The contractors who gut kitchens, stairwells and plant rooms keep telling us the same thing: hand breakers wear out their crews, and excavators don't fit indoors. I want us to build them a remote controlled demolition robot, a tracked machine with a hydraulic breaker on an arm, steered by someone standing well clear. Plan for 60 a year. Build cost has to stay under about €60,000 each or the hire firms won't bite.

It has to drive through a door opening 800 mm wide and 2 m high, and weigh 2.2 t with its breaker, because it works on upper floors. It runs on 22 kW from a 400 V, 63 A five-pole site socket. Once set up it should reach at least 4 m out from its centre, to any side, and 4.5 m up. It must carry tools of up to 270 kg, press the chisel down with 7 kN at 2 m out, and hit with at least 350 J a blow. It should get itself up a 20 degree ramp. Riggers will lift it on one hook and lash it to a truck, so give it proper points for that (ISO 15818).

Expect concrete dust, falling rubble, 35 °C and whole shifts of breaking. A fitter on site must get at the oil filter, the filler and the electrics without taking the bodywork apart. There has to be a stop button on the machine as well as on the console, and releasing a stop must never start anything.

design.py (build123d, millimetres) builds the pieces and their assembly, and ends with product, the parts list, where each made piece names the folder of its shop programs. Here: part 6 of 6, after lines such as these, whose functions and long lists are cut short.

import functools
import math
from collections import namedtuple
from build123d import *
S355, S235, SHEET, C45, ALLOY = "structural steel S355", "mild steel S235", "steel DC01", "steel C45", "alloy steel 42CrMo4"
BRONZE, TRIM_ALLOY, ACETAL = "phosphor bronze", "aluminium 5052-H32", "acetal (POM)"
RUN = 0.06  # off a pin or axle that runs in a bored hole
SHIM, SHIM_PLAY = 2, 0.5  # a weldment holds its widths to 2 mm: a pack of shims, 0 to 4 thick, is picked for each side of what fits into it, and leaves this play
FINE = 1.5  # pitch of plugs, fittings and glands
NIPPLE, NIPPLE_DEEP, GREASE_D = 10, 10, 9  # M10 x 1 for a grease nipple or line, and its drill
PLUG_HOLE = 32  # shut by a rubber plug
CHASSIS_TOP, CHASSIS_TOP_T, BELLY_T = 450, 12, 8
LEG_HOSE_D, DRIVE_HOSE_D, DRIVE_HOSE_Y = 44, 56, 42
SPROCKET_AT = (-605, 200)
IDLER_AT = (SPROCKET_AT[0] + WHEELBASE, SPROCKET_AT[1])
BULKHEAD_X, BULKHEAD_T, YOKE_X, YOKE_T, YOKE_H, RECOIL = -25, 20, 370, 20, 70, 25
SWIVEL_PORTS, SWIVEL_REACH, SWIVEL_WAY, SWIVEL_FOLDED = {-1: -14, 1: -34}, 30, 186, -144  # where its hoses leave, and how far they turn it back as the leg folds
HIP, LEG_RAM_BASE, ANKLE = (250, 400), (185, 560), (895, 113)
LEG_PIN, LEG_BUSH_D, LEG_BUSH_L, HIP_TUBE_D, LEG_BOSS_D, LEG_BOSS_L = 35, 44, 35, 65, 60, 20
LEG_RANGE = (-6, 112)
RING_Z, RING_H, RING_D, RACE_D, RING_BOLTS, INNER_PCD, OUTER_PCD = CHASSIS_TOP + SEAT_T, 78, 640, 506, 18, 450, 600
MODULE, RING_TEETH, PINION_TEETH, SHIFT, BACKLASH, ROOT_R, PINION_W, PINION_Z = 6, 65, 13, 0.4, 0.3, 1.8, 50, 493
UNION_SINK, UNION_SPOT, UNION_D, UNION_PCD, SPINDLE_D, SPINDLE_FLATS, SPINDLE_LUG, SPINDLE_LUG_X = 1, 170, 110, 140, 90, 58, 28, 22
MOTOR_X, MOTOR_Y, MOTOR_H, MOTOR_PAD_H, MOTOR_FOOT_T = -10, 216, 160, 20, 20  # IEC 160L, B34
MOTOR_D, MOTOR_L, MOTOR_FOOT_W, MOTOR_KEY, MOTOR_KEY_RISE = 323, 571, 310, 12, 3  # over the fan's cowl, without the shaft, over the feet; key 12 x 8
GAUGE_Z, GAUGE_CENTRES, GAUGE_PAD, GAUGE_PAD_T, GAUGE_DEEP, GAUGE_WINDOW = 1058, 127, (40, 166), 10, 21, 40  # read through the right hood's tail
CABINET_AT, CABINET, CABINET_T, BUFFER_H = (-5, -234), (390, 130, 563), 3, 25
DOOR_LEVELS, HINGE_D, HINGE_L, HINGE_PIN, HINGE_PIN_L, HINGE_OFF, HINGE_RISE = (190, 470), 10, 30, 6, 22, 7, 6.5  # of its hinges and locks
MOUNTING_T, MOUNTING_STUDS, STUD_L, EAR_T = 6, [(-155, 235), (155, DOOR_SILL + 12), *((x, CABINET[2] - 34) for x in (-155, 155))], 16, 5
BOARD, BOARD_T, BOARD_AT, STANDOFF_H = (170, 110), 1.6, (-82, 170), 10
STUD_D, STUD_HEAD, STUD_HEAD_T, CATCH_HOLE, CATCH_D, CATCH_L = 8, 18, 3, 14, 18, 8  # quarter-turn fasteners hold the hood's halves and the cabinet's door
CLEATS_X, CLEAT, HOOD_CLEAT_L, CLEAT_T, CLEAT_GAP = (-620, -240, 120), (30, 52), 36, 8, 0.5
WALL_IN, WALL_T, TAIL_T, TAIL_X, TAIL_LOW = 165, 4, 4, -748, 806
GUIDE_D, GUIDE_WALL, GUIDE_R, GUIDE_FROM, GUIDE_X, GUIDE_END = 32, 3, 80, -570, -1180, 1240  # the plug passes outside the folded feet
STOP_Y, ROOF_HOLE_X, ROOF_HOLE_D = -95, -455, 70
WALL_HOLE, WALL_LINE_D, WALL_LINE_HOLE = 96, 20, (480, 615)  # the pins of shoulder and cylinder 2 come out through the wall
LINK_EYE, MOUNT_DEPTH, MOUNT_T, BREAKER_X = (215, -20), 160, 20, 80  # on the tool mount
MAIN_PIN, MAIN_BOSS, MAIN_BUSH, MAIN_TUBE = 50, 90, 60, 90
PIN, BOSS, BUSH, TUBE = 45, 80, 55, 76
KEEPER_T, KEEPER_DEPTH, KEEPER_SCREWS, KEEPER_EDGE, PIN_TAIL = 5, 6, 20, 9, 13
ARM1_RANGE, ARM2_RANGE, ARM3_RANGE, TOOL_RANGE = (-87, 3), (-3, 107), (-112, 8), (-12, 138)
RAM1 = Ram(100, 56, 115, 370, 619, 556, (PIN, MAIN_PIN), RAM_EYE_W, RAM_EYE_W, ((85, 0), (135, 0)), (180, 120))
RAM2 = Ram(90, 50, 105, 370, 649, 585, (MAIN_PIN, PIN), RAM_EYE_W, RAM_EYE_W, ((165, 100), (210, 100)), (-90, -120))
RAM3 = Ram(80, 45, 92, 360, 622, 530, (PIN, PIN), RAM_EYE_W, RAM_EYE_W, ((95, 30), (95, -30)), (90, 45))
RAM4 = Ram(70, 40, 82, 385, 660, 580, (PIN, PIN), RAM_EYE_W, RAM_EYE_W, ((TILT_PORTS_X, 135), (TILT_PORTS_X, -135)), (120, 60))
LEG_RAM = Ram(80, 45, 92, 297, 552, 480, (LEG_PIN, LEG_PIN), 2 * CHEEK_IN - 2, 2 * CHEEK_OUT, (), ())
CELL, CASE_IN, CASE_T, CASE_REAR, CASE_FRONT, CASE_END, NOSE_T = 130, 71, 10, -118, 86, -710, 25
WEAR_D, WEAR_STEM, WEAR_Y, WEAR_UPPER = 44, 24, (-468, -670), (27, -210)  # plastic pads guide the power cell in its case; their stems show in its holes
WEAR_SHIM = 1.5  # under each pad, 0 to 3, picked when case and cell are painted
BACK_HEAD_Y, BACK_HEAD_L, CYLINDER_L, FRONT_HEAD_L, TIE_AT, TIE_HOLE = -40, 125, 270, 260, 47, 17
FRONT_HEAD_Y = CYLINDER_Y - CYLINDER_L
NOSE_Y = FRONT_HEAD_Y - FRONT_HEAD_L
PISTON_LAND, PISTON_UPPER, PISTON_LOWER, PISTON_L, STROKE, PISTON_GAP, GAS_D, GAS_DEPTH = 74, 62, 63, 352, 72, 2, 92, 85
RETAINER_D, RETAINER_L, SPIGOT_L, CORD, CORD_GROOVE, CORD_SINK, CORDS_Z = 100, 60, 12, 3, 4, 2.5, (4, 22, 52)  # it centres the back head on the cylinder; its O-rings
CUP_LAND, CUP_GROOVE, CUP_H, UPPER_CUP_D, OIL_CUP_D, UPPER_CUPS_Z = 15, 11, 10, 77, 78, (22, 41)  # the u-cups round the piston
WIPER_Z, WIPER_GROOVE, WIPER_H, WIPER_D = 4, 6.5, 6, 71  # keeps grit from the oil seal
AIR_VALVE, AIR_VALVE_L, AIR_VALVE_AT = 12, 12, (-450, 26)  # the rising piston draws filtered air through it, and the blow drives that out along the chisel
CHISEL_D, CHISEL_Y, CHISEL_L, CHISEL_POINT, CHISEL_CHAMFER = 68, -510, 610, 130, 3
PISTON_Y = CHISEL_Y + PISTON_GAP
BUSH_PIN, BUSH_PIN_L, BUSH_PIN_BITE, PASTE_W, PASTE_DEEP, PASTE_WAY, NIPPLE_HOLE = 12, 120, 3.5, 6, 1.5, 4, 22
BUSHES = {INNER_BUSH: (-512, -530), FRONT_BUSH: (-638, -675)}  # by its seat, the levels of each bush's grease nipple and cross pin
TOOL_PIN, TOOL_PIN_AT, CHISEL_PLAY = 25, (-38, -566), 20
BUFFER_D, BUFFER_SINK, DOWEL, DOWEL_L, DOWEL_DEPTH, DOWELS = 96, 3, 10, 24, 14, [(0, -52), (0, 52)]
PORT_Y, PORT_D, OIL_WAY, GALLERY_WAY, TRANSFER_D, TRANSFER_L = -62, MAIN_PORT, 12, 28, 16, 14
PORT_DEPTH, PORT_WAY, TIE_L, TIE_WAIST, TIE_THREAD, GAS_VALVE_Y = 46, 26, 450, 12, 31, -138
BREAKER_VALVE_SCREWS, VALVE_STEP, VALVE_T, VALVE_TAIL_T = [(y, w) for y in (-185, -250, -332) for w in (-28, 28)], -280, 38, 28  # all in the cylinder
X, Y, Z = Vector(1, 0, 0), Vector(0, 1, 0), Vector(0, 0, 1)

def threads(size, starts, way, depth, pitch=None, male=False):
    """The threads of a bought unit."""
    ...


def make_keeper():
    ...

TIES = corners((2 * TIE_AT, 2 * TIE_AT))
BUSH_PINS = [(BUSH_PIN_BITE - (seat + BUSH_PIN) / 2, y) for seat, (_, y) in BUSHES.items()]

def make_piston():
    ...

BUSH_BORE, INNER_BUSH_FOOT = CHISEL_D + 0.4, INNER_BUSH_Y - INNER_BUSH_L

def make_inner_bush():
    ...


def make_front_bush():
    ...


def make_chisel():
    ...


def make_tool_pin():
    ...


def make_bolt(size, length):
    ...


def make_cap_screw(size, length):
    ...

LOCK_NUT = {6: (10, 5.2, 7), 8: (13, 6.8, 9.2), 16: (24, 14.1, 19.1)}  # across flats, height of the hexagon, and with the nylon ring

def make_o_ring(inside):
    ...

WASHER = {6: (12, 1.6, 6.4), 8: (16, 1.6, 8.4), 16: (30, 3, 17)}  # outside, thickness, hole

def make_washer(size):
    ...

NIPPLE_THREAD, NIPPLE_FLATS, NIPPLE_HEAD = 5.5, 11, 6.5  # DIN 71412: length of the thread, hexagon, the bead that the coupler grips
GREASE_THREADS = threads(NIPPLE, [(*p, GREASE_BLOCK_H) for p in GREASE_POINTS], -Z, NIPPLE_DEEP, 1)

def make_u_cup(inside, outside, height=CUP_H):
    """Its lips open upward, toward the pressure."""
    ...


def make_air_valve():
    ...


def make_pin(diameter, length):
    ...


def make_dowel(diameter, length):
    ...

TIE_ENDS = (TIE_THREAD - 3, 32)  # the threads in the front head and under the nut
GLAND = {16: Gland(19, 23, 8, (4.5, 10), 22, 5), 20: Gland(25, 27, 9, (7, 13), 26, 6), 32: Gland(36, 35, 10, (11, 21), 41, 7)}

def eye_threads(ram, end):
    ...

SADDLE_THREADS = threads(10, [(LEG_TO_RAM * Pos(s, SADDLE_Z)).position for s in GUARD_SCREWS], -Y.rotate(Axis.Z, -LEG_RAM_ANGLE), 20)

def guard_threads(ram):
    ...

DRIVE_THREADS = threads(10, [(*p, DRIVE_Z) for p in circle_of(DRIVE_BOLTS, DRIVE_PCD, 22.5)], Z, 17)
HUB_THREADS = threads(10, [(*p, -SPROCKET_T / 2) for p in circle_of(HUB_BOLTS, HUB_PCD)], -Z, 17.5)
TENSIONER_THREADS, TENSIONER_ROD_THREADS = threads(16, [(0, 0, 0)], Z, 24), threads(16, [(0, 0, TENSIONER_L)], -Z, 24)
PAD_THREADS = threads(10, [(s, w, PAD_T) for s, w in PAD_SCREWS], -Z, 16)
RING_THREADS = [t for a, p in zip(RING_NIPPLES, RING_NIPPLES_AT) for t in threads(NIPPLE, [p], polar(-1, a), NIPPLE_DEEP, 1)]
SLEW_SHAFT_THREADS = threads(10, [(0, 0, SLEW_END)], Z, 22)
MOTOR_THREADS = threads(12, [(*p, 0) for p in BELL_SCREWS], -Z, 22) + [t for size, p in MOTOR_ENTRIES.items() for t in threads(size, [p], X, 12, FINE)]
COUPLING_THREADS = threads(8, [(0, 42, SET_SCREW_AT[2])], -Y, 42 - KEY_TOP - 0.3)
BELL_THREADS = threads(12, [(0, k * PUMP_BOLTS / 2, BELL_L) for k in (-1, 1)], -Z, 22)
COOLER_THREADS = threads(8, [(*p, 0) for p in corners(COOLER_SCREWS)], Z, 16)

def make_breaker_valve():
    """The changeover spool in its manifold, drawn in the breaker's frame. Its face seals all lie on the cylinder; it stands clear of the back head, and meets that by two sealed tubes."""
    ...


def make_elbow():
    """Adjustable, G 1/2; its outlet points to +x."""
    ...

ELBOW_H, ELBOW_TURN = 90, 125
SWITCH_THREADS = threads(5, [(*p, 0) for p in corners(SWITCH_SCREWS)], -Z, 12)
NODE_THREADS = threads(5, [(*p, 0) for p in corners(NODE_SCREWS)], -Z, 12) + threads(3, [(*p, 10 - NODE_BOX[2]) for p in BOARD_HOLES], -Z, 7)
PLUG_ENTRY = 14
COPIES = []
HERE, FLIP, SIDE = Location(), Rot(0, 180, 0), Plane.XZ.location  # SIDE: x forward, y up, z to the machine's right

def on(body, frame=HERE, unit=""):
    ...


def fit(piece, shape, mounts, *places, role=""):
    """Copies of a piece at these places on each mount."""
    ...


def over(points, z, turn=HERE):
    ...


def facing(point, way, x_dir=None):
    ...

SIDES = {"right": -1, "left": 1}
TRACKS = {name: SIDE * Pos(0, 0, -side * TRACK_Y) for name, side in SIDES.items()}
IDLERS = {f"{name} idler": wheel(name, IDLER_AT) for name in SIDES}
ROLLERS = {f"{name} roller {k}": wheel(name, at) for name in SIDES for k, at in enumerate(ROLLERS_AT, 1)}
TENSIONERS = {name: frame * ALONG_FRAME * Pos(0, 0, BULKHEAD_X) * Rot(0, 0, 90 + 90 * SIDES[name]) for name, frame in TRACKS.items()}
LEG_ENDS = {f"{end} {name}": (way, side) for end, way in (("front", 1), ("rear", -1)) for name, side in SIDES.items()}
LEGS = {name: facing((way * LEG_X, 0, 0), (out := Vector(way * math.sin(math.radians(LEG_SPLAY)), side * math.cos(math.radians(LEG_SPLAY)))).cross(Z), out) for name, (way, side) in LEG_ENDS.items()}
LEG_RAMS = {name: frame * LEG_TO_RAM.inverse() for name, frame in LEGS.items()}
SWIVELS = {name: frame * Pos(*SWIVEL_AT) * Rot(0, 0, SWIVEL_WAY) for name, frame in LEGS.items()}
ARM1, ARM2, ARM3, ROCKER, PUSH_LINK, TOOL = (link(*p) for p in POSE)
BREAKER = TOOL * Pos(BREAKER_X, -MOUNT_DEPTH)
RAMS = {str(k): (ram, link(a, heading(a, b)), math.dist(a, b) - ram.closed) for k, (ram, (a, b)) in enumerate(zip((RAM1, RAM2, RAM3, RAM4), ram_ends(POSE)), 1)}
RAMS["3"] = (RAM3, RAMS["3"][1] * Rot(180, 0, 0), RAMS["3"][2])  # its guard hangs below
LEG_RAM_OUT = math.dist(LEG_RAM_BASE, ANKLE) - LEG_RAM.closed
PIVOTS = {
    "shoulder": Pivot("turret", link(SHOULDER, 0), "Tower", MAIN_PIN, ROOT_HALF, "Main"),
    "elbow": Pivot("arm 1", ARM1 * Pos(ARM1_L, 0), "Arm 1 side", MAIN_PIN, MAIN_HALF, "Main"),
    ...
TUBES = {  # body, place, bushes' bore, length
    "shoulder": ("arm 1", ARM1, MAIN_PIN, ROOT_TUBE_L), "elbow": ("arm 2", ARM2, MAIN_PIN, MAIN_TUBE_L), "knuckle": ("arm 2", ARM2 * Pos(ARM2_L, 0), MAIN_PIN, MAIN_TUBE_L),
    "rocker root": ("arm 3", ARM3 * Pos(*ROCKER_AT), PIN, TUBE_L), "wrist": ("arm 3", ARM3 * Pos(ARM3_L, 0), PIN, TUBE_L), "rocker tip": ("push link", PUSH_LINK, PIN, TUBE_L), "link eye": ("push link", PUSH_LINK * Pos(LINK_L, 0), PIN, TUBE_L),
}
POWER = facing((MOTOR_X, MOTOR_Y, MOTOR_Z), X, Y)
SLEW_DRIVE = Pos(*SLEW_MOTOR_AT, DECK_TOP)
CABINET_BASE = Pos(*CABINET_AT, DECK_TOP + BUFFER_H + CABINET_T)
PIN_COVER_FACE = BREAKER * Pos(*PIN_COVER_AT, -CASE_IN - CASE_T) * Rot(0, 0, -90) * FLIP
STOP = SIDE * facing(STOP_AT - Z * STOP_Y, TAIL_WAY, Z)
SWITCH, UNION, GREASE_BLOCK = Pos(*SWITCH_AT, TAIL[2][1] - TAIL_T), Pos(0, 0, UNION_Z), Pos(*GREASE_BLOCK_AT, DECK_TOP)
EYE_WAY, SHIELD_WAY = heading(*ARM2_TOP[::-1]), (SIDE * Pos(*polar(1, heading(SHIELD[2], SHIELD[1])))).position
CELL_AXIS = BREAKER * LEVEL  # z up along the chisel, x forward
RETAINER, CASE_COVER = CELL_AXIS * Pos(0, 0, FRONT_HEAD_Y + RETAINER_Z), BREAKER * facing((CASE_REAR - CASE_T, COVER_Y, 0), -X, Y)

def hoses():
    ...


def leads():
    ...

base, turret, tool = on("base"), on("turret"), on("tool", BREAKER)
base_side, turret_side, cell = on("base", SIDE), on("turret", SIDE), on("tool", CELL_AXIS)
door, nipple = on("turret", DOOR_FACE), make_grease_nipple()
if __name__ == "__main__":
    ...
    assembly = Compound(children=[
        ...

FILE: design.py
        *fit("Retainer seal", make_u_cup(PISTON_UPPER - RUN, UPPER_CUP_D), on("tool", RETAINER), *(Pos(0, 0, z + CUP_GROOVE / 2) * turn * Pos(0, 0, -CUP_H / 2) for z, turn in zip(UPPER_CUPS_Z, (FLIP, HERE)))),  # Retainer seal
        *fit("Retainer O-ring", make_o_ring(RETAINER_D - 2 * CORD_SINK), on("tool", RETAINER), *(Pos(0, 0, z + CORD_GROOVE / 2) for z in CORDS_Z)),  # Retainer O-ring
        *fit("Oil seal", make_u_cup(PISTON_LOWER - RUN, OIL_CUP_D), cell, Pos(0, 0, FRONT_HEAD_Y + CUP_LAND + (CUP_GROOVE - CUP_H) / 2)),  # Oil seal
        *fit("Dust wiper", make_u_cup(PISTON_LOWER - RUN, WIPER_D, WIPER_H), cell, Pos(0, 0, FRONT_HEAD_Y + WIPER_Z + (WIPER_GROOVE + WIPER_H) / 2) * FLIP),  # Dust wiper
        *fit("Air valve", make_air_valve(), tool, facing((CELL / 2, *AIR_VALVE_AT), X)),  # Air valve
        *fit("Piston", make_piston(), on("piston", CELL_AXIS), Pos(0, 0, PISTON_Y)),  # Piston
        *fit("Inner bush", make_inner_bush(), cell, Pos(0, 0, INNER_BUSH_FOOT)),  # Inner bush
        *fit("Front bush", make_front_bush(), cell, Pos(0, 0, NOSE_Y)),  # Front bush
        *fit("Bush pin", make_dowel(BUSH_PIN, BUSH_PIN_L), tool, *over(BUSH_PINS, -BUSH_PIN_L / 2)),  # Bush pin
        *fit("Grease nipple", nipple, tool, *(facing((CELL / 2, y, 0), X) for y, _ in BUSHES.values()), role="chisel nipple"),  # Grease nipple
        *fit("Chisel", make_chisel(), on("chisel", CELL_AXIS), Pos(0, 0, CHISEL_Y)),  # Chisel
        *fit("Tool pin", make_tool_pin(), tool, Pos(*TOOL_PIN_AT, -CASE_T / 2)),  # Tool pin
        *fit("Keeper", make_keeper(), on("tool", PIN_COVER_FACE), role="pin cover"),  # Keeper
        *fit("Washer M8", make_washer(8), on("tool", PIN_COVER_FACE), *(Pos(k * KEEPER_SCREWS, KEEPER_EDGE, KEEPER_T) for k in (-1, 1)), role="pin cover washer"),  # Washer M8
        *fit("Bolt M8x16", make_bolt(8, 16), on("tool", PIN_COVER_FACE), *(Pos(k * KEEPER_SCREWS, KEEPER_EDGE, KEEPER_T + WASHER[8][1]) for k in (-1, 1)), role="pin cover screw"),  # Bolt M8x16
        *fit("Breaker valve", make_breaker_valve(), tool),  # Breaker valve
        *fit("Screw M8x50", make_cap_screw(8, 50), tool, *(facing((-CELL / 2 - VALVE_T, y, w), -X) for y, w in BREAKER_VALVE_SCREWS if y > VALVE_STEP), role="breaker valve screw"),  # Screw M8x50
        *fit("Screw M8x40", make_cap_screw(8, 40), tool, *(facing((-CELL / 2 - VALVE_TAIL_T, y, w), -X) for y, w in BREAKER_VALVE_SCREWS if y < VALVE_STEP), role="breaker valve screw"),  # Screw M8x40
        *fit("Gas plug", make_pin(10, 10), tool, facing((CELL / 2, GAS_VALVE_Y, 0), X)),  # Gas plug
        *fit("Hose elbow", make_elbow(), tool, *(Pos(0, PORT_Y) * Rot(0, 0, ELBOW_TURN) * p for p in (Pos(0, 0, CELL / 2), Pos(0, 0, -CELL / 2) * Rot(180, 0, 0)))),  # Hose elbow
    ])

    # ------------------------------------------------------------ the product
    def copies(role, unit=None, body=None):
        """The copies with that role or of that piece."""
        return [c for c in COPIES if c.role == role and unit in (None, c.unit) and body in (None, c.body)] or [c for c in COPIES if c.piece == role and unit in (None, c.unit) and body in (None, c.body)]

    def name(role, unit=None):
        return copies(role, unit)[0].name

    def point(frame, at=(0, 0, 0)):
        return [round(v, 3) for v in (frame * Pos(*at)).position]

    def aim(frame, way):
        return [round(v, 6) for v in (frame * Pos(*way)).position - frame.position]

    def join(how, a, b, unit=None):
        """Each of the longer list with its match in the shorter one, turn about."""
        a, b = sorted((copies(r, unit) if isinstance(r, str) else r for r in (a, b)), key=len)
        return [[a[k % len(a)].name, c.name, how] for k, c in enumerate(b)]

    def weld(first, *others, unit=None):
        """Every copy of the first to every copy of the others: MAG fillets."""
        return [[a.name, b.name, "weld"] for a in copies(first, unit) for other in others for b in copies(other, unit)]

    def put(what, way=Z, travel=200, unit=None, world=False):
        """Steps for these copies; way is in each copy's own frame unless world. Those that come the same way go in together."""
        steps = {}
        for c in copies(what, unit) if isinstance(what, str) else what:
            steps.setdefault(tuple(round(v, 5) + 0 for v in (way if world else aim(c.place, way))), []).append(c.name)
        return [{"put": names, "from": list(w), "travel": travel} for w, names in steps.items()]

    def screw(*roles, unit=None, travel=80):
        return [step for role in roles for step in put(role, Z, travel, unit)]

    def round_the_corner(what, *moves):
        """Copies that come in by several straight moves, listed from their place outward."""
        return [{"put": [c.name for c in what], "path": [list(m) for m in moves]}]

    def from_its_side(role, first):
        """Screws or nuts that are held to their place from the nearer side of the machine."""
        return [s for side in (-1, 1) for s in round_the_corner([c for c in copies(role) if side * c.place.position.Y > 0], first, Y * side * 400)]

    def through_the_door(*roles):
        """Nuts and bolts that are held to their place from the middle of the cabinet."""
        middle = CABINET_BASE.position + Z * CABINET[2] / 2
        return [s for role in roles for c in copies(role) for to in [middle - c.place.position] for s in round_the_corner([c], aim(c.place, Z * 25), (round(to.X), 0, round(to.Z)), Y * -300)]

    def aside(group, steps, way, travel=400):
        """Built on the bench, then brought in."""
        return [{"group": group, "steps": steps}, {"put": ["@" + group], "from": list(way), "travel": travel}]

    def box(sides, *between, unit=None):
        """The far side plate, what lies between the two, then the near one."""
        near, far = copies(sides, unit)
        way = aim(near.place, Z)
        return [*put([far]), *(s for b in between for s in put(b, way, 300, unit, True)), *put([near], travel=300)]

    def bossed(body):
        return put(copies("boss", body=body), travel=100) + put(copies("keeper boss", body=body), travel=100)

    def bushed(body):
        return put(copies("bush", body=body), travel=70) + put(copies("dust seal", body=body), travel=20) + put(copies("shims", body=body), travel=20)

    def keeper(c):
        """Laid on the boss, then slid into the pin's slot."""
        return round_the_corner([c], aim(c.place, Y * (KEEPER_DEPTH + 2)), aim(c.place, Z * 150))

    def pinned(*units):
        return [s for u in units for s in (*put("pin", Z, 350, u), *keeper(copies("Keeper", u)[0]), *screw("keeper screw", unit=u, travel=25))]

    OCHRE, YELLOW, BLACK, GREY = "#cf9424 paint", "#e6bc14 paint", "#1b1b1d paint", "#3a3c3f paint"
    MADE = [  # bosses, tubes and hubs are painted with the weldment that they are in; each is listed in one colour
        (S355, BLACK, "Chassis side, Chassis top, Belly plate, Cross tube, Ring seat, Seat gusset, Eye plate, Inner cheek, Outer cheek, Hip tube, Belly door, Hatch frame, Hatch"),
        (S355, BLACK, "Frame cover, Frame bulkhead, Upper rail, Lower rail, Yoke bridge, Yoke arm, Idler wheel, Idler hub"),
        (S355, BLACK, "Deck, Slew seat, Tower, Ram lug, Counterweight, Motor pad, Union fork, Tank floor, Tank wall, Tank port wall, Tank lid, Suction elbow, Gauge pad, Wall foot, Cleat, Hood cleat, Cable guide, Plug stay, Plug collar"),
        (S355, BLACK, "Rocker, Link plate, Mount ear, Mount plate, Pivot tube, Short boss, Short keeper boss"),
        (S355, GREY, "Frame outer, Frame inner, Motor hoop"),
        (S355, OCHRE, "Leg side, Leg back, Leg belly, Leg boss, Guard side, Sole, Foot lug, Heel stop, Toe lug, Guard top"),
        (S355, OCHRE, "Arm 1 side, Arm 1 front, Arm 1 back, Arm 2 side, Arm 2 top, Arm 2 bottom, Arm 3 side, Arm 3 top, Arm 3 bottom, Arm 3 cheek, Root tube, Main tube"),
        (S355, OCHRE, "Main boss, Main keeper boss, Mid boss, Mid keeper boss, Long boss, Long keeper boss, Ram boss, Ram keeper boss"),
        (S355, YELLOW, "Case side, Case pin side, Case back, Case face, Case flange, Case collar, Case nose"),
        (S355, "zinc steel", "Keeper, Pinion washer"),
        (S235, BLACK, "Slot wall, Top cover, Slot shield, Lamp bracket, Rod guard"),
        (S235, GREY, "Case cover"),
        (S235, "#2c2d30 paint", "Right skirt, Left skirt"),
        (SHEET, "light grey paint", "Cabinet body, Cabinet floor, Cabinet roof, Cabinet door"),
        (S235, "light grey paint", "Door frame"),
        (S235, "zinc steel", "Mounting plate"),
        ("foam", "black rubber", "Door gasket"),
        (C45, BLACK, "Roller, Sprocket"),
        (ALLOY, "blackened steel", "Axle, Idler axle, Hip pin, Leg ram pin, Ankle pin, Root pin, Main pin, Long pin, Main ram pin, Long ram pin, Mid pin, Short pin, Pinion, Chisel, Tool pin, Inner bush, Front bush, Seal retainer"),
        (ALLOY, "steel", "Piston"),
        (ALLOY, YELLOW, "Back head, Breaker cylinder, Front head"),
        (BRONZE, "bronze", "Leg bush, Main bush, Pivot bush"),
        ("ASA", OCHRE, "Right hood, Left hood"),
        ("ABS", "#26282b plastic", "Side panel"),
        (ACETAL, "black plastic", "Wear pad"),
        (TRIM_ALLOY, "aluminium", "Side trim"),
        ("PC", "#54240c plastic", "Right lens, Left lens"),
        ("rubber NR", "black rubber", "Nose buffer"),
        ("FR4", "green plastic", "Valve board"),
    ]

    def bought(what, material, finish, kg, thread_list=None):
        return {"bought": what, "material": material, "finish": finish, "grams": round(1000 * kg, 1), **({"threads": thread_list} if thread_list else {})}

    def unit(what, finish, **parts):
        """The fixed and the moving part of one bought unit: name = (kg, threads, finish)."""
        return {key.replace("_", " "): bought(what, "steel", v[2] if len(v) > 2 else finish, v[0], v[1] if len(v) > 1 else None) for key, v in parts.items()}

    def cylinder(title, ram, barrel_kg, rod_kg):
        pins, fittings = " and ".join(f"{d}" for d in sorted(set(ram.pins))), "a two-way live hose swivel" if ram is LEG_RAM else "grease ports M10x1"
        what = f"hydraulic cylinder {ram.bore}/{ram.rod} x {ram.stroke}, cushioned, with load-holding valve, {fittings} and bushed eyes for {pins} mm pins, 250 bar"
        return {f"{title} barrel": bought(what, "steel", BLACK, barrel_kg, SADDLE_THREADS if ram is LEG_RAM else eye_threads(ram, 0)),
                f"{title} rod": bought(what, "steel, hard chromed", "chrome", rod_kg, eye_threads(ram, 1) + (guard_threads(ram) if ram in (RAM3, RAM4) else [])),
                **({"Leg hose swivel": bought(what, "steel", BLACK, 0.28)} if ram is LEG_RAM else {})}

    male = lambda size, length, pitch=None: threads(size, [(0, 0, 0)], -Z, length, pitch, True)
    # Steel screws are class 10.9; all that have no lock nut go in with medium thread locker, those into the tank with sealant.
    STANDARDS = {"Bolt": "ISO4017", "Screw": "ISO4762", "Button screw": "ISO7380", "Set screw": "ISO4026", "Lock nut": "ISO7040", "Washer": "ISO7089"}
    STOP_BUTTON, GAUGE_UNIT = "emergency stop button 22 mm, 40 mm head, twist release, 2 NC", f"oil level gauge, {GAUGE_CENTRES} mm centres, marked high and low, with two hollow bolts M12 and their seals"
    SWITCH_UNIT, BEACON_UNIT = "main switch 3-pole 400 V 63 A in its box, IP65, with padlockable handle", "flashing buzzer 22 mm, amber, 24 V 1 W, IP65"
    QUARTER_TURN = f"quarter-turn fastener {STUD_D} mm, spring-loaded and vibration-proof: captive stud with hexagon socket, press-in catch for a {CATCH_HOLE} mm hole"
    pieces = {
        **{piece: {"folder": piece.lower().replace(" ", "_"), "material": material, "finish": finish} for material, finish, names in MADE for piece in names.split(", ")},
        **{c.piece: {"bought": f"{STANDARDS[kind]} {size}", "finish": "blackened steel" if kind != "Bolt" else "zinc steel"} for c in COPIES for kind, _, size in [c.piece.rpartition(" ")] if kind in STANDARDS},
        **cylinder("Leg cylinder", LEG_RAM, 11, 8), **cylinder("Cylinder 1", RAM1, 18, 13), **cylinder("Cylinder 2", RAM2, 16, 11), **cylinder("Cylinder 3", RAM3, 11, 9), **cylinder("Cylinder 4", RAM4, 10, 8),
        "Lock nut M16": bought("lock nut ISO 7040 M16, class 10", "steel", "zinc steel", 0.04, threads(16, [(0, 0, 0)], Z, LOCK_NUT[16][1])),
        **unit("hydraulic travel motor with planetary gearbox 37:1, parking brake, counterbalance valve, case drain and face seals, 1800 N m, 250 bar", "#202a24 paint", Travel_motor=(14, DRIVE_THREADS), Travel_hub=(11, HUB_THREADS)),
        **unit(f"track adjuster with grease cylinder and recoil spring, stroke 45, recoil {RECOIL} from 26 kN", BLACK, Tensioner=(12, TENSIONER_THREADS), Tensioner_rod=(2, TENSIONER_ROD_THREADS, "steel")),
        **unit(f"flanged four-point ball slewing ring {RING_D} x {RING_H} with lip seals, hardened inner teeth module {MODULE} x {RING_TEETH}", "blackened steel", Slewing_ring_inner=(34,), Slewing_ring_outer=(36, RING_THREADS)),
        **unit("hydraulic orbital slew motor 400 cm3, 990 N m, output bearings for 35 kN radial, splined shaft 8 x 42 x 46, with spring-applied disc brake, cross-port reliefs and case drain", BLACK, Slew_motor=(22,), Slew_shaft=(3, SLEW_SHAFT_THREADS, "steel")),
        **unit("hydraulic rotary union, 2 ways DN12 and 2 ways DN6, 250 bar, with a 6-way 24 V 10 A slip ring and a multi-turn absolute angle encoder, CAN", "steel", Union_housing=(7,), Union_spindle=(12,)),
        **unit("IEC induction motor 160L B34, high output, aluminium frame, 22 kW, 1470 rpm, 400 V, 41 A, IP55, with thermistors", "#46607a paint", Motor_stator=(98, MOTOR_THREADS), Motor_rotor=(42, None, "steel")),
        **unit("load-sensing axial piston pump 45 cm3, 250 bar, SAE B-B, with power limiter", BLACK, Pump_body=(19,), Pump_shaft=(4, None, "steel")),
        "Coupling": bought("jaw coupling size 42, bores 42 and 25.4 with keyways, 265 N m", "steel", "blackened steel", 4.5, COUPLING_THREADS),
        "Bell housing": bought("bell housing 250, FT215 face to SAE B", "aluminium", "aluminium", 3.5, BELL_THREADS),
        "Arm valve block": bought("proportional valve block, 6 load-sensing sections, 12 coils 24 V 0.8 A, relief 250 bar, pressure sensor; breaker section limited to 160 bar, with port relief 180 bar", "steel", GREY, 22),
        "Base valve block": bought("proportional valve block, 6 load-sensing sections for legs and tracks, 12 coils 24 V 0.8 A", "steel", GREY, 21),
        "Return filter": bought("tank-top return filter 100 l/min, 10 micron, with bypass", "aluminium", "aluminium", 1.6),
        "Breather": bought("tank breather and filler M20 x 1.5", "pa6", "black plastic", 0.08, male(20, 10, FINE)),
        "Tank switch": bought("oil level and temperature switch M16 x 1.5, 24 V", "brass", "brass", 0.2, male(16, 10, FINE)),
        "Leak oil elbow": bought("adjustable elbow M16 x 1.5, DN8", "steel", "zinc steel", 0.08, male(16, 10, FINE)),
        "Level gauge": bought(GAUGE_UNIT, "aluminium", "aluminium", 0.15),
        "Gauge bolt": bought(GAUGE_UNIT, "steel", "zinc steel", 0.03, male(12, GAUGE_DEEP + GAUGE_PAD_T)),
        "Drain plug": bought("screw plug DIN908 M16x1.5, steel, hexagon socket 8", S235, "zinc steel", 0.0223, male(16, 12, FINE)),
        "Sealing ring": bought("sealing ring DIN 7603 A 16 x 20 x 1.5, copper", "copper", "copper", 0.0015),
        "Oil cooler": bought("oil cooler 12 kW at 40 K, core 290 x 400 x 63 set back 25 in its frame, with bypass valve and blowing (pusher) fan 24 V 180 W", "aluminium", BLACK, 14, COOLER_THREADS),
        "Track": bought("rubber track 230 x 72 x 45, endless belt with steel cords and cores", "rubber", "#222325 rubber", 58.5),
        "Foot pad": bought("rubber outrigger pad 250 x 190 x 40 with four M10 inserts", "rubber", "black rubber", 2.6, PAD_THREADS),
        "Circlip": bought("shaft circlip DIN 471 35 x 1.5, groove 33 x 1.6", "spring steel", "blackened spring steel", 0.0041) | {"flexible": True},
        "Grease nipple": bought("grease nipple M10x1, DIN 71412 A, straight", "zinc steel", "zinc steel", 0.0061, male(NIPPLE, NIPPLE_THREAD, 1)),
        "Grease block": bought("grease nipple block, three ways M10x1", "steel", "zinc steel", 0.55, GREASE_THREADS),
        "Oil plug": bought("screw plug DIN906 M10x1 taper, steel, hexagon socket 5", S235, "zinc steel", 0.0039, male(NIPPLE, 8, 1)),
        "Hole plug": bought(f"rubber plug for a {PLUG_HOLE} mm hole", "rubber", "black rubber", 0.008),
        "Spindle seal": bought(f"V-ring V-{SPINDLE_D}A, nbr", "rubber", "black rubber", 0.015),
        "Wheel seal": bought("rotary shaft seal 35 x 52 x 7, type AS, nbr", "rubber", "black rubber", 0.0179),
        "Main dust seal": bought("pin dust seal 50 x 60 x 4, polyurethane", "TPU", "black rubber", 0.008),
        "Pivot dust seal": bought("pin dust seal 45 x 55 x 4, polyurethane", "TPU", "black rubber", 0.007),
        "Leg dust seal": bought("pin dust seal 35 x 44 x 4, polyurethane", "TPU", "black rubber", 0.005),
        "Main shims": bought(f"pin shims {MAIN_PIN} x {MAIN_TUBE - 10} x {SHIM}, a pack of hardened steel rings 0.5 and 1 thick", "steel", "steel", 0.048),
        "Pivot shims": bought(f"pin shims {PIN} x {TUBE - 6} x {SHIM}, a pack of hardened steel rings 0.5 and 1 thick", "steel", "steel", 0.035),
        "Axle shims": bought(f"shim washers {WASHER[16][2]} x {LEG_PIN} x {SHIM}, a pack of steel rings 0.2, 0.5 and 1 thick", "steel", "steel", 0.012),
        "Pad shims": bought(f"shim washers {WEAR_STEM + 1} x {WEAR_D} x {WEAR_SHIM}, a pack of steel rings 0.2, 0.5 and 1 thick", "steel", "steel", 0.012),
        "Retainer seal": bought(f"hydraulic breaker seal {PISTON_UPPER} x {UPPER_CUP_D} x {CUP_H}, polyurethane u-cup", "TPU", "blue plastic", 0.016),
        "Oil seal": bought(f"hydraulic breaker seal {PISTON_LOWER} x {OIL_CUP_D} x {CUP_H}, polyurethane u-cup", "TPU", "blue plastic", 0.017),
        "Dust wiper": bought(f"hydraulic breaker dust seal {PISTON_LOWER} x {WIPER_D} x {WIPER_H}, polyurethane lip wiper", "TPU", "blue plastic", 0.005),
        "Air valve": bought("breaker air check valve with filter, M12 x 1.5 taper (DIN 158), flush, pre-coated with thread lock", "steel", "zinc steel", 0.008, male(AIR_VALVE, AIR_VALVE_L, FINE)),
        "Retainer O-ring": {"bought": f"ORING {RETAINER_D - 2 * CORD_SINK:g}x{CORD}"},
        "Bush pin": {"bought": f"ISO2338 {BUSH_PIN}x{BUSH_PIN_L}"},
        "Dowel": {"bought": f"ISO2338 {DOWEL}x{DOWEL_L}"},
        "Top buffer": bought("polyurethane buffer 96 x 30 x 45", "TPU", "#b5651d plastic", 0.3),
        "Tie rod": bought(f"waisted stud DIN 2510 M16 x {TIE_L}, 42CrMo4 class 10.9, rolled threads", "steel", "blackened steel", 0.44,
                          male(16, TIE_ENDS[1]) + threads(16, [(0, 0, -TIE_L)], Z, TIE_ENDS[0], male=True)),  # each is tightened to 60 kN; gas and oil pull on it with 23
        "Gas plug": bought("nitrogen charging valve M10x1 taper (DIN 158), pre-coated with sealing thread lock", "steel", "steel", 0.006, male(10, 10, 1)),
        "Breaker valve": bought("breaker changeover valve, oil-piloted, in its manifold with face seals and two transfer tubes; supply 70 l/min, 700 l/min at 3 bar between its 28 mm gallery ports, 210 bar", "steel", YELLOW, 7.5),  # the signal port's oil shifts its spool
        "Hose elbow": bought("adjustable long elbow G 1/2, DN12, 275 bar", "steel", "blackened steel", 0.4, male(PORT_D, 14, 1.814)),
        "Hose clamp": bought("three-way hose clamp 16/26/16, DIN 3015", "PP", "black plastic", 0.08),
        "Burst valve": bought("hose-burst valve block G 3/8, 350 bar", "steel", "#5c1a18 paint", 0.9),
        "Cabinet buffer": bought("rubber buffer 30 x 25, M8 stud and M8 hole", "rubber", "black rubber", 0.05, male(8, 20) + threads(8, [(0, 0, BUFFER_H)], -Z, 11)),
        "Isolator": bought("isolating circuit breaker 3-pole 400 V 50 A", "pa6", "grey plastic", 1.1),
        "Contactor": bought("contactor 3-pole 400 V 50 A, coil 24 V with suppressor, mirror contact", "pa6", "grey plastic", 1.1),
        "Soft starter": bought("soft starter 400 V 22 kW 45 A with overload relay (manual reset), thermistor input and running contact", "pa6", "grey plastic", 2.4),
        "Power supply": bought("power supply 400 V to 24 V 20 A with four fused outputs", "aluminium", "aluminium", 1.4),
        "Control breaker": bought("circuit breaker 3-pole 400 V 4 A", "pa6", "grey plastic", 0.3),
        "Safety relay": bought("two-channel safety relay 24 V with monitored reset, 3 contacts 8 A", "pa6", "yellow plastic", 0.3),
        "Phase monitor": bought("phase sequence monitor 400 V", "pa6", "grey plastic", 0.15),
        "Radio receiver": bought("radio remote receiver 24 V, CAN, two stop channels, a ready input, momentary relays for reset, start and horn, 100 m", "pa6", "black plastic", 0.6),
        "Aerial": bought("whip aerial 433 MHz, bulkhead M16 x 1.5", "pa6", "black plastic", 0.05, male(16, 8, FINE)),
        "Weld stud": bought(f"weld stud M6 x {STUD_L}, ISO 13918 PT, steel 4.8, copper plated", S235, "copper plated steel", 0.003, threads(6, [(0, 0, 2)], Z, STUD_L - 2, male=True)),
        "Door spacer": bought("spacer ring 16 x 9 x 2", "aluminium", "aluminium", 0.0007),
        **unit(f"weld-on lift-off hinge {HINGE_D} x {2 * HINGE_L}", "light grey paint", Hinge_pin=(0.026,), Hinge_socket=(0.018,)),
        **{piece: bought(QUARTER_TURN, "steel", "blackened steel", kg) for piece, kg in (("Quarter-turn catch", 0.014), ("Long quarter-turn stud", 0.013), ("Short quarter-turn stud", 0.011))},
        **{f"{use} grommet": bought(f"rubber grommet for a {d} mm hole, {d} x {d - 8}, {t} mm panel", "rubber", "black rubber", 0.015) | {"flexible": True}
           for use, d, t in (("Leg hose", LEG_HOSE_D, CHASSIS_TOP_T), ("Drive hose", DRIVE_HOSE_D, BELLY_T), ("Roof", ROOF_HOLE_D, TAIL_T), ("Grease line", WALL_LINE_D, WALL_T))},
        "Guide bush": bought("conduit end bush 26 x 22, push-in", "PP", "black plastic", 0.003),
        "Node box": bought("die-cast box 205 x 155 x 85 with a seal in its rim, IP67", "aluminium", "aluminium", 0.7, NODE_THREADS),
        "Standoff": bought("hexagon standoff M3 x 10, male-female", "brass", "brass", 0.002, male(3, 5) + threads(3, [(0, 0, STANDOFF_H)], -Z, 7)),
        **{f"Gland M{d}": bought(f"polyamide cable gland M{d} x 1.5 with sealing ring, IP68, clamps {g.cables[0]} to {g.cables[1]} mm", "pa6", "black plastic", d / 1000, male(d, g.thread, FINE)) for d, g in GLAND.items()},
        **{f"Gland nut M{d}": bought(f"gland lock nut M{d} x 1.5", "pa6", "black plastic", 0.004, threads(d, [(0, 0, 0)], Z, g.nut, FINE)) for d, g in GLAND.items()},
        "Work lamp": bought("LED work lamp 24 V 10 W", "aluminium", "black plastic", 0.25),
        "Supply plug": bought("plug IEC 60309, 400 V 63 A, 5 poles, entry M32 x 1.5", "pa6", "#a01c22 plastic", 0.8, threads(GUIDE_D, [(0, 0, 0)], Z, PLUG_ENTRY, 1.5)),
        "Main switch": bought(SWITCH_UNIT, "pa6", "grey plastic", 0.7, SWITCH_THREADS),
        "Main switch handle": bought(SWITCH_UNIT, "pa6", "red plastic", 0.05),

        "Beacon": bought(BEACON_UNIT, "pa6", "#c9761a plastic", 0.03, male(22, 16, 1)),
        "Beacon nut": bought(BEACON_UNIT, "pa6", "black plastic", 0.003, threads(22, [(0, 0, 0)], Z, 6, 1)),
        "Stop button body": bought(STOP_BUTTON, "pa6", "yellow plastic", 0.014, threads(22, [(0, 0, -13)], Z, 12.5, 1.5, True)),
        "Stop button head": bought(STOP_BUTTON, "pa6", "red plastic", 0.014),
        "Stop button nut": bought(STOP_BUTTON, "pa6", "grey plastic", 0.004, threads(22, [(0, 0, -8)], Z, 6, 1.5)),
        "Stop button contacts": bought(STOP_BUTTON, "pa6", "grey plastic", 0.028),
    }

    pieces["Front head"]["threads"] = threads(16, [(*p, FRONT_HEAD_L) for p in TIES], -Z, TIE_THREAD)
    pieces["Cable guide"]["threads"] = threads(GUIDE_D, [(GUIDE_X, 0, GUIDE_END)], Z, PLUG_ENTRY + 4, 1.5, True)

    joins = [
        *weld("Chassis side", "Chassis top", "Belly plate", "Cross tube"), *weld("Chassis top", "Ring seat", "Belly plate", "Hatch frame"), *weld("Cross tube", "Frame inner"),
        *weld("Ring seat", "Seat gusset"), *join("weld", "Chassis side", "Seat gusset"), *weld("Belly plate", "lashing eye"), *weld("Arm 2 top", "lifting eye"), *join("weld", copies("Cross tube")[:1], "Motor hoop"),
        *(j for cheeks in ("Inner cheek", "Outer cheek") for j in (
            *join("weld", "Chassis side", cheeks), *weld("Chassis top", cheeks), *weld("Belly plate", cheeks), *join("weld", copies(cheeks)[::2], copies(cheeks)[1::2]))),
        *(j for u in SIDES for j in (
            *weld("Frame outer", "Frame cover", "Frame bulkhead", unit=u), *weld("Frame inner", "Frame cover", "Frame bulkhead", "Motor hoop", unit=u), *weld("Frame cover", "Frame bulkhead", unit=u),
            *join("weld", (copies("Frame outer", u) + copies("Frame inner", u))[:: -SIDES[u]], "Upper rail", u))),
        *(j for u in IDLERS for j in join("weld", "Idler wheel", "Idler hub", u)),
        *(j for hub, units in (("Idler hub", IDLERS), ("Roller", ROLLERS)) for u in units for inside in ("Leg bush", "Wheel seal") for j in join("press", hub, inside, u)),
        *(j for u in LEGS for j in (
            *weld("Hip tube", "Inner cheek", "Outer cheek", unit=u), *join("press", "Hip tube", "Leg bush", u), *join("press", "Hip tube", "Leg dust seal", u),
            *weld("Leg side", "Leg back", "Leg belly", unit=u), *join("weld", "Leg side", "Leg boss", u),
            *weld("Guard top", "Guard side", unit=u), *weld("Sole", "Foot lug", "Heel stop", "Toe lug", unit=u),
            *join("snap", "Hip pin", "hip clip", u), *join("snap", "Leg ram pin", "ram clip", u), *join("snap", "Ankle pin", "ankle clip", u),
            *join("press", copies("Hip pin", u) + copies("Ankle pin", u), copies("Leg boss", u)[::2]), *join("press", "Leg ram pin", ("Inner cheek", "Outer cheek")[math.prod(LEG_ENDS[u]) > 0], u))),
        *weld("Deck", "Slew seat", "Tower", "Ram lug"), *weld("Tank wall", "Tank port wall", "Tank floor", "Tank lid"), *weld("Tank port wall", "Tank floor", "Tank lid", "Suction elbow", "Gauge pad"),
        *join("press", "Deck", "deck plug"), *join("press", "Case face", "case plug"), *join("press", "Union spindle", "Spindle seal"),
        *weld("Cabinet body", "Cabinet floor", "Cabinet roof", "plate stud"), *weld("Door frame", "Cabinet body", "Cabinet floor", "Cabinet roof"),
        *weld("Door frame", "Hinge pin"), *weld("Cabinet door", "earth stud", "Hinge socket"), *join("glue", "Cabinet door", "Door gasket"), *join("glue", "Cabinet door", "Door spacer"),
        *join("press", copies("Right skirt") + copies("Left skirt"), "hem catch"), *join("press", "Hood cleat", "roof catch"), *join("press", "Door frame", "door catch"), *join("press", "Cable guide", "Guide bush"),
        *weld("Top cover", "Slot wall", "Cable guide"), *join("weld", "Slot wall", "Wall foot"), *join("weld", "Slot wall", "Lamp bracket"), *join("weld", "Slot wall", "shield cleat"),
        *weld("Plug stay", "Cable guide", "Plug collar"),
        *([wall.name, c.name, "weld"] for k, wall in enumerate(copies("Slot wall")) for c in copies("Hood cleat")[k * len(CLEATS_X) :][: len(CLEATS_X)]),
        *join("glue", copies("Right hood") + copies("Left hood"), "Side panel"), *join("glue", "Side panel", "Side trim"), *join("glue", copies("Right hood") + copies("Left hood"), "lens"),
        *weld("Arm 1 side", "Arm 1 front", "Arm 1 back"), *weld("Arm 2 side", "Arm 2 top", "Arm 2 bottom"), *weld("Arm 3 side", "Arm 3 top", "Arm 3 bottom"), *join("weld", "Arm 3 side", "Arm 3 cheek"), *weld("Mount plate", "Mount ear"),
        *weld("Arm 1 front", "Arm 1 back"), *weld("Arm 2 top", "Arm 2 bottom"), *join("weld", "Arm 2 top", copies("tube", body="arm 2")), *join("weld", "Arm 2 bottom", copies("tube", "knuckle")),
        *([c.name, tube.name, "weld"] for tube in copies("tube") for c in copies({"push link": "Link plate"}.get(tube.body, tube.body.capitalize() + " side"))),
        *(j for u, p in PIVOTS.items() for j in join("weld", copies(p.fork), copies("boss", u) + copies("keeper boss", u))),
        *(j for u in TUBES for inside in ("bush", "dust seal") for j in join("press", "tube", inside, u)),
        *weld("Case side", "Case back", "Case face", "Case flange", "Case collar", "Case nose"), *weld("Case flange", "Case back", "Case face"),
        *(j for inside in ("Inner bush", "Front bush", "Dowel", "Bush pin") for j in join("press", "Front head", inside)),
    ]

    def hinge(title, on_body, moves, frame, at=(0, 0), limits=None, **more):
        return {"name": title, "type": "hinge", "on": on_body, "moves": moves, "at": point(frame, at), "axis": aim(frame, Z), **({"range": list(limits)} if limits else {}), **more}

    def ram_joints(title, ram, holder, frame, out, barrel_body, rod_body):
        return [hinge(f"{title} swing", holder, barrel_body, frame),
                {"name": f"{title} stroke", "type": "slide", "on": barrel_body, "moves": rod_body, "at": point(frame), "axis": aim(frame, X), "range": [round(-out, 2), round(ram.stroke - out, 2)]}]

    def loop(a, b, frame, at=(0, 0)):
        return {"between": [a, b], "at": point(frame, at), "axis": aim(frame, Z)}

    joints = [
        hinge("slew", "base", "turret", HERE), hinge("pinion", "turret", "pinion", SLEW_DRIVE), hinge("pump", "turret", "pump shaft", POWER),
        hinge("arm 1", "turret", "arm 1", ARM1, limits=ARM1_RANGE), hinge("arm 2", "arm 1", "arm 2", ARM2, limits=ARM2_RANGE), hinge("arm 3", "arm 2", "arm 3", ARM3, limits=ARM3_RANGE),
        hinge("tool tilt", "arm 3", "tool", TOOL, limits=TOOL_RANGE), hinge("rocker", "arm 3", "rocker", ROCKER), hinge("push link", "rocker", "push link", PUSH_LINK),
        *(j for k, (ram, frame, out) in RAMS.items() for j in ram_joints(f"cylinder {k}", ram, PIVOTS[f"base {k}"].body, frame, out, f"barrel {k}", f"rod {k}")),
        {"name": "blow", "type": "slide", "on": "tool", "moves": "piston", "at": point(BREAKER, (0, PISTON_Y)), "axis": aim(BREAKER, Y), "range": [0, STROKE]},
        {"name": "chisel", "type": "slide", "on": "tool", "moves": "chisel", "at": point(BREAKER, (0, CHISEL_Y)), "axis": aim(BREAKER, Y), "range": [0, CHISEL_PLAY],
         "after": {"blow": STROKE}, "holds_by": "load"},  # pressed on the work, the chisel pushes the piston up before it
        {"name": "stop", "type": "slide", "on": "turret", "moves": "stop button", "at": point(STOP), "axis": aim(STOP, -Z), "range": [0, 5], "holds_by": [name("Stop button head"), name("Stop button body")]},
        *(hinge(f"{u} track", "base", f"{u} sprocket", TRACKS[u] * Pos(*SPROCKET_AT) * FLIP) for u in SIDES),
        hinge("main switch", "turret", "switch handle", SWITCH, limits=(0, 90), holds_by=[name("Main switch handle"), name("Main switch")]),
        *({"name": f"{u} recoil", "type": "slide", "on": "base", "moves": f"{u} yoke", "at": point(frame), "axis": aim(frame, -Z), "range": [0, RECOIL], "holds_by": [name("Tensioner rod", u), name("Tensioner", u)]} for u, frame in TENSIONERS.items()),
        *(hinge(f"{u} idler", f"{u} yoke", f"{u} idler", TRACKS[u] * Pos(*IDLER_AT) * FLIP) for u in SIDES),
        *(hinge(u, "base", u, Pos(frame.position) * SIDE * FLIP) for u, frame in ROLLERS.items()),
        *(j for u, frame in LEGS.items() for j in (
            hinge(f"{u} leg", "base", f"{u} leg", frame, HIP, LEG_RANGE), hinge(f"{u} foot", f"{u} leg", f"{u} foot", frame, ANKLE, slack=True),
            *ram_joints(f"{u} cylinder", LEG_RAM, "base", LEG_RAMS[u], LEG_RAM_OUT, f"{u} barrel", f"{u} rod"), hinge(f"{u} swivel", f"{u} barrel", f"{u} swivel", SWIVELS[u], slack=True))),
    ]
    loops = [
        *(loop(f"rod {k}", PIVOTS[f"eye {k}"].body, PIVOTS[f"eye {k}"].frame) for k in RAMS), loop("push link", "tool", TOOL, LINK_EYE),
        *(loop(f"{u} rod", f"{u} leg", frame, ANKLE) for u, frame in LEGS.items()),
    ]

    def drive(joint, fixed, moving, rated, peak, speed, unit=None):
        return {"joint": joint, "by": [name(fixed, unit), name(moving, unit)], "rated": rated, "peak": peak, "speed": speed, "brake": joint not in ("pump", "blow")}

    # A cylinder at 250 bar, the way that lifts or props: rated where its lever is shortest, peak where it is longest. Its brake is its load-holding valve
    drives = [
        drive("slew", "Slew motor", "Slew shaft", 4500, 4950, 28), drive("pump", "Motor stator", "Motor rotor", 143, 380, 8820),
        drive("arm 1", "Cylinder 1 barrel", "Cylinder 1 rod", 24500, 35000, 20), drive("arm 2", "Cylinder 2 barrel", "Cylinder 2 rod", 19000, 35500, 20),
        drive("arm 3", "Cylinder 3 barrel", "Cylinder 3 rod", 11800, 26000, 28), drive("tool tilt", "Cylinder 4 barrel", "Cylinder 4 rod", 5000, 11600, 40),
        drive("blow", "Breaker cylinder", "Piston", 15400, 18900, 845),  # the lift, at 130 and 160 bar and 60 l/min
        *(drive(f"{u} track", "Travel motor", "Travel hub", 1500, 1800, 267, u) for u in SIDES),
        *(drive(f"{u} leg", "Leg cylinder barrel", "Leg cylinder rod", 11000, 21000, 22, u) for u in LEGS),
    ]

    def track_frame(u):
        out = Y * SIDES[u]
        return aside(f"{u} frame", [
            *put("Frame inner", unit=u), *put("Motor hoop", -out, 100, u, True), *put("Frame cover", out, 200, u, True), *put("Frame bulkhead", out, 200, u, True),
            *put("Frame outer", out, 200, u, True), *put("Upper rail", X, 300, u, True)], out)

    def oiled_wheel(u, axle, *hub):
        """The bushes shut the axle's collars in."""
        return [*(s for piece in (*hub, axle) for s in put(piece, Z, 200, u)), *put("Leg bush", Z, 70, u), *put("Wheel seal", -Z, 40, u)]

    def track_unit(u):
        out, idler, arms = Y * SIDES[u], f"{u} idler", copies("Yoke arm", u)
        steps = [*put("Lower rail", -Z, 100, u, True), *screw("rail screw", unit=u, travel=35)]
        steps += aside(f"{u} yoke", [
            *put(copies("Tensioner", u) + copies("Tensioner rod", u)), *put("Yoke bridge", Z, 50, u), *screw("bridge bolt", unit=u),
            *aside(idler, [*oiled_wheel(idler, "Idler axle", "Idler wheel", "Idler hub"), *screw("Oil plug", unit=idler), *put(arms[:1], Z, 40), *put(arms[1:], -Z, 40), *screw("axle screw", unit=u)], X),
            *screw("yoke screw", unit=u, travel=45)], X, 750)
        steps += screw("tensioner bolt", unit=u, travel=50)
        for roller in (r for r in ROLLERS if r.startswith(u)):
            steps += [*aside(roller, [*oiled_wheel(roller, "Axle", "Roller"), *put("Axle shims", Z, 20, roller)], -Z, 200), *screw("axle washer", "axle bolt", unit=roller, travel=45)]
        steps += [*put(copies("Travel motor", u) + copies("Travel hub", u), out, 300, world=True), *round_the_corner(copies("drive screw", u), out * -110, Z * -400), *put("Sprocket", Z, 200, u), *screw("sprocket screw", unit=u)]
        return [*steps, {"put": [name("Track", u)], "in_place": "opened"}]  # it is endless, and is levered over the wheels with the grease let out of the adjuster

    def leg(u):
        frame = LEGS[u]
        return [
            *put("Leg bush", Z, 60, u), *put("Leg dust seal", Z, 20, u), *put(copies("Leg cylinder barrel", u) + copies("Leg cylinder rod", u) + copies("Leg hose swivel", u), Z, 300, world=True), *put("Leg ram pin", Z, 160, u), *put("ram clip", -Z, 20, u), *screw("ram nipple", unit=u, travel=15),
            *aside(f"{u} leg", [*box("Leg side", "Leg back", "Leg belly", unit=u), *put("Leg boss", Z, 50, u)], aim(LEG_RAMS[u], X), 900), *put("Hip pin", Z, 200, u), *put("hip clip", -Z, 20, u),
            *aside(f"{u} foot", [*put("Sole", unit=u), *put("Foot lug", Z, 100, u, True), *put("Heel stop", Z, 100, u), *put("Toe lug", Z, 100, u, True), *screw("toe stop", unit=u), *put("Foot pad", -Z, 60, u), *screw("pad screw", unit=u)], -Z, 250),
            *put("Ankle pin", Z, 220, u), *put("ankle clip", -Z, 20, u), *screw("leg nipple", unit=u, travel=15), *aside(f"{u} guard", box("Guard side", "Guard top", unit=u), Z), *screw("guard screw", unit=u)]

    def ram(k, way):
        return aside(f"cylinder {k}", [*put("ram", Z, 200, k, True), *screw("eye nipple", unit=k, travel=15)], way) + ([*put("Rod guard", Y, 60, k), *screw("rod guard screw", unit=k, travel=30)] if k in "34" else [])

    down, along_cell = aim(CELL_AXIS, -Z), aim(CELL_AXIS, Z)
    order = [
        *box("Chassis side", "Belly plate", "Cross tube"), *put("Chassis top"), *put("Hatch frame"), *put("Ring seat"), *put("Seat gusset", X, 150),
        *(s for cheeks in ("Inner cheek", "Outer cheek") for u, (way, _) in LEG_ENDS.items() for s in put(cheeks, X * way, 250, u, True)),
        *put("Hip tube", Z, 150), *put("lashing eye", Y, 50),
        *(s for u in SIDES for s in track_frame(u)), *put("Leg hose grommet", Z, 30), *put("Drive hose grommet", -Z, 30), *(s for u in SIDES for s in track_unit(u)),
        *put("Base valve block", Z, 300), *screw("base valve screw"),
        *aside("base node", [*put("Node box"), *put("Valve board", unit="node"), *screw("board screw", unit="node"), *screw("node gland", "node gland nut", travel=15), *put("Hatch"), *screw("node screw")], Z, 150), *screw("hatch screw"),
        *(s for u in LEGS for s in leg(u)),
        *put(copies("Union housing") + copies("Union spindle"), Z, 300), *screw("union screw"), *put("Spindle seal", Z, 320), *put("Belly door", -Z, 50), *screw("belly screw"),  # the base is hosed up through the door, which goes on after that
        *put(copies("Slewing ring inner") + copies("Slewing ring outer"), Z, 400), *screw("inner ring screw"), *screw("ring nipple", travel=15),
        *aside("turret", [*put("Deck"), *put("Slew seat", -Z, 80), *put("Tower", Z, 200, world=True), *put("Ram lug", Z, 200, world=True), *put(copies("boss", "base 1") + copies("keeper boss", "base 1"), travel=40), *put(copies("boss", "shoulder") + copies("keeper boss", "shoulder"), travel=40),
                          *put("Counterweight", Z, 200, world=True), *screw("weight bolt")], Z),
        *from_its_side("outer ring bolt", Z * -50), *screw("deck plug", travel=20), *put("Union fork", X, 100), *screw("fork screw", travel=40), *screw("Grease block", "grease block screw", "block nipple"),
        *aside("slew drive", [*put(copies("Slew motor") + copies("Slew shaft"), Z, world=True), *put("Pinion", -Z, 80), *put("Pinion washer", -Z, 30), *screw("pinion screw")], Z), *screw("slew motor screw", travel=50),
        *ram("1", Z), *pinned("base 1"),
        *aside("arm 1", [*box("Arm 1 side", copies("tube", body="arm 1"), "Arm 1 front", "Arm 1 back"), *bossed("arm 1"), *bushed("arm 1")], X, 900), *pinned("shoulder", "eye 1"),
        *ram("2", aim(ARM1, -Y)), *pinned("base 2"),
        *aside("arm 2", [*box("Arm 2 side", copies("tube", body="arm 2"), "Arm 2 top", "Arm 2 bottom"), *put("lifting eye", Y, 50), *bossed("arm 2"), *bushed("arm 2")], aim(RAMS["2"][1], X)), *pinned("elbow", "eye 2"),
        *ram("3", (X - Z * 0.5).normalized()), *pinned("base 3"),
        *aside("arm 3", [*box("Arm 3 side", copies("tube", body="arm 3"), "Arm 3 top", "Arm 3 bottom"), *put(copies("Arm 3 cheek")[:1]), *put(copies("Arm 3 cheek")[1:], -Z), *bossed("arm 3"), *bushed("arm 3")], X), *pinned("knuckle", "eye 3"),
        *ram("4", Z), *pinned("base 4"),
        *aside("right rocker", [*put(copies("Rocker")[:1]), *put(copies("boss", body="rocker"), travel=100)], -Y), *aside("left rocker", [*put(copies("Rocker")[1:]), *put(copies("keeper boss", body="rocker"), travel=100)], Y), *pinned("rocker root", "eye 4"),
        *aside("push link", [*box("Link plate", copies("tube", body="push link")), *bushed("push link")], X), *pinned("rocker tip"),
        *aside("mount", [*put("Mount plate"), *put("Mount ear", Y), *bossed("tool")], down), *pinned("wrist", "link eye"),
        *aside("breaker", [
            *box("Case side", "Case back", "Case face"), *put("Case flange"), *put(copies("Case collar")[:1], -Z), *put(copies("Case collar")[1:], -Z), *put("Case nose", -Z), *put("Nose buffer", Z, 750),
            *(s for c in copies("Pad shims") + copies("Wear pad") for s in round_the_corner([c], aim(c.place, Z * 20), aim(CELL_AXIS, Z * 750))),
            *aside("power cell", [
                *put("Front head"), *put("Inner bush", -Z, 260), *put("Front bush", -Z, 120), *put("Bush pin", Z, 140), *put("Dowel", Z, 30),
                *aside("breaker cylinder", [*put("Breaker cylinder"), *put("Oil seal", -Z, 40), *put("Dust wiper", Z, 30), *put("Piston", Z, 400),
                                            *aside("retainer", [*put("Seal retainer"), *put("Retainer seal", Z, 40), *put("Retainer O-ring", Z, 70)], along_cell, 120)], along_cell),
                *put("Back head"), *put("Tie rod", Z, 460), *screw("tie washer", "tie nut", "Gas plug", "Air valve"), *put("Breaker valve", -X), *screw("breaker valve screw")], along_cell, 1200),
            *put("Chisel", -Z, 260), *put("Tool pin", -Z), *screw("pin cover", "pin cover washer", "pin cover screw", "chisel nipple", "case plug", "Case cover", "cover screw", travel=25), *put("Top buffer")], aim(BREAKER, X), 500),
        *screw("flange bolt"), *from_its_side("flange nut", Vector(along_cell) * 25), *screw("Hose elbow"), *screw("Hose clamp", "clamp screw", travel=50),
        *screw("pin nipple", travel=15),
        *put("Motor pad", travel=30),
        *aside("power unit", [*put(copies("Motor stator") + copies("Motor rotor")), *put("Coupling"), *screw("coupling screw"), *put("Bell housing"), *screw("bell screw", travel=70),
                              *screw("motor gland", travel=20), *put(copies("Pump body") + copies("Pump shaft")), *screw("pump screw", travel=40)], Y),
        *(s for c in copies("motor bolt") for p in [c.place.position] for s in round_the_corner([c], Z * 61, *([Y * 300] if p.Y > MOTOR_Y else [Y * -30, X * (MOTOR_X - MOTOR_L - 25 - p.X), Z * 600]))),
        *aside("tank", [*put("Tank floor"), *put("Tank wall"), *put("Tank port wall", travel=600), *put("Suction elbow", Y), *put("Tank lid"), *screw("Gauge pad", "Level gauge", "Gauge bolt"), *put("Return filter", travel=250), *screw("filter screw", "Breather", "Leak oil elbow"), *put("Tank switch", travel=280), *screw("stay", "stay nut", travel=25)], -Y), *screw("tank bolt", travel=40), *screw("Sealing ring", "Drain plug"),
        *put("Arm valve block"), *screw("valve screw", "Cabinet buffer", "earth screw"),
        *aside("cabinet", [
            *put("Cabinet body"), *put("plate stud"), *put("Cabinet floor", -Z), *put("Cabinet roof"), *put("Door frame"), *put("Hinge pin", -Y, 30), *put("door catch", -Z, 20), *screw("gland", "earth bolt"), *through_the_door("gland nut", "earth nut"),
            *put("Mounting plate"), *screw("plate washer", "plate nut", travel=20)], -Y), *through_the_door("cabinet bolt"), *screw("stay bolt", travel=20),
        *put("device"), *screw("device screw", "Standoff", travel=20), *put("Valve board", unit="cabinet"), *screw("board screw", unit="cabinet"),
        {"group": "door", "steps": [*put("Cabinet door"), *put("Hinge socket", -X, 30), *screw("earth stud", "earth stud nut"), *put("Door gasket", -Z, 20), *put("Door spacer", -Z, 20)]},
        {"put": ["@door"], "path": [[0, 0, HINGE_PIN_L + 3], [0, -300, 0]]}, *screw("door stud", travel=30),
        *aside("hood frame", [
            *box("Slot wall", "Top cover"), *(s for k, side in enumerate((-1, 1)) for s in put(copies("Wall foot")[k::2] + copies("Lamp bracket")[k::2] + copies("Hood cleat")[k * len(CLEATS_X) :][: len(CLEATS_X)], Y * side, 100, world=True)),
            *put("shield cleat", Z, 30), *put("roof catch", -Z, 20), *put("Cable guide"), *put("Plug stay", X, 50), *put("Plug collar", -Z, 30), *put("Main switch", -Z, 120), *screw("switch screw", "Main switch handle", "Beacon", "Beacon nut", travel=60),
            *put("Guide bush", Z, 30), *put("Roof grommet", Z, 30), *put("Grease line grommet", Z, 30), *put("Supply plug", -Z), *put(copies("Stop button body") + copies("Stop button head")), *put("Stop button nut", -Z, 20), *put("Stop button contacts", -Z, 12),
            *round_the_corner(copies("Oil cooler"), X * 10, Z * -400), *screw("cooler screw"), *put("Work lamp"), *screw("lamp screw")], Z, 900),
        *from_its_side("wall screw", Z * 40), *round_the_corner(copies("Slot shield"), Z * 8, SHIELD_WAY * 900), *screw("shield screw", travel=20),
        *(s for k, (u, side) in enumerate(SIDES.items()) for s in aside(f"{u} skirt", [*put(f"{u.capitalize()} skirt"), *put(copies("hem catch")[k::2], -Z, 20)], Y * side, 450)), *screw("skirt screw"),
        *(s for k, (u, side) in enumerate(SIDES.items()) for s in aside(f"{u} hood", [
            *put(f"{u.capitalize()} hood"), *put(copies("Side panel")[k::2], Y * side, 50, world=True), *put(copies("Side trim")[k::2], Y * side, 50, world=True), *put("lens", (X + Y * side).normalized(), 100, u)], Y * side)),
        *screw("hem stud", "roof stud", travel=30),
    ]

    bodies = {}
    for c in COPIES:
        bodies.setdefault(c.body, []).append(c.name)
    product = {
        "name": "Remote-controlled demolition robot",
        "yearly": 60,
        "pieces": pieces,
        "bodies": bodies,
        "joins": joins,
        "joints": joints,
        "loops": loops,
        "couples": [
            {"follows": "pinion", "drive": "slew", "ratio": -RING_TEETH / PINION_TEETH, "between": [name("Pinion"), name("Slewing ring inner")]},
            *({"follows": f"{u} idler", "drive": f"{u} track", "between": [name("Idler wheel", f"{u} idler"), name("Sprocket", u)], "belt": name("Track", u)} for u in SIDES),
        ],
        "stops": [
            {"joint": "blow", "at": 0, "between": [name("Piston"), name("Breaker cylinder")]}, {"joint": "blow", "at": STROKE, "between": [name("Piston"), name("Seal retainer")]},
            {"joint": "chisel", "at": 0, "between": [name("Chisel"), name("Tool pin")]}, {"joint": "chisel", "at": CHISEL_PLAY, "between": [name("Chisel"), name("Inner bush")]},
        ],
        "drives": drives,
        "tools": [{"on": name("Mount plate"), "at": point(BREAKER, (0, -400)), "payload_kg": 270}],
        "cables": hoses() + leads(),
        "order": order,
        "show": [
            {"move": {"arm 2": 32, "arm 1": -12, "tool tilt": 30}, "seconds": 1.3},
            {"move": {"slew": 35, "arm 1": -50, "arm 2": 78, "arm 3": -45, "tool tilt": 70}, "seconds": 1.7},
            {"move": {"slew": 0, "arm 1": -42, "arm 2": 58, "arm 3": -48, "tool tilt": 42}, "seconds": 1.5},
            {"move": {"blow": CHISEL_PLAY - PISTON_GAP, "chisel": CHISEL_PLAY}, "seconds": 0.2},
            *({"move": {"blow": to}, "seconds": 0.15} for _ in range(3) for to in (STROKE, CHISEL_PLAY - PISTON_GAP)),
            {"move": {"blow": 0, "chisel": 0, "arm 1": 0, "arm 2": 32, "arm 3": -20, "tool tilt": 0}, "seconds": 1.2},
            {"move": {f"{u} leg": LEG_RANGE[1] for u in LEGS} | {f"{u} swivel": SWIVEL_FOLDED for u in LEGS}, "seconds": 1},
            {"move": {"slew": 60}, "seconds": 0.8},
            {"move": {"slew": 0}, "seconds": 0.8},
            {"move": {f"{u} track": 360 for u in SIDES}, "seconds": 0.8, "steady": True},
            {"move": {f"{u} {joint}": 0 for u in LEGS for joint in ("leg", "swivel")} | {"arm 2": 0, "arm 3": 0}, "seconds": 1},
        ],
        "spec": {
            "grams": 2200000, "volts": 400, "watts": 22000,
            "loads": [{"on": name("Mount plate"), "newtons": 7000, "way": along_cell}],
        },
    }
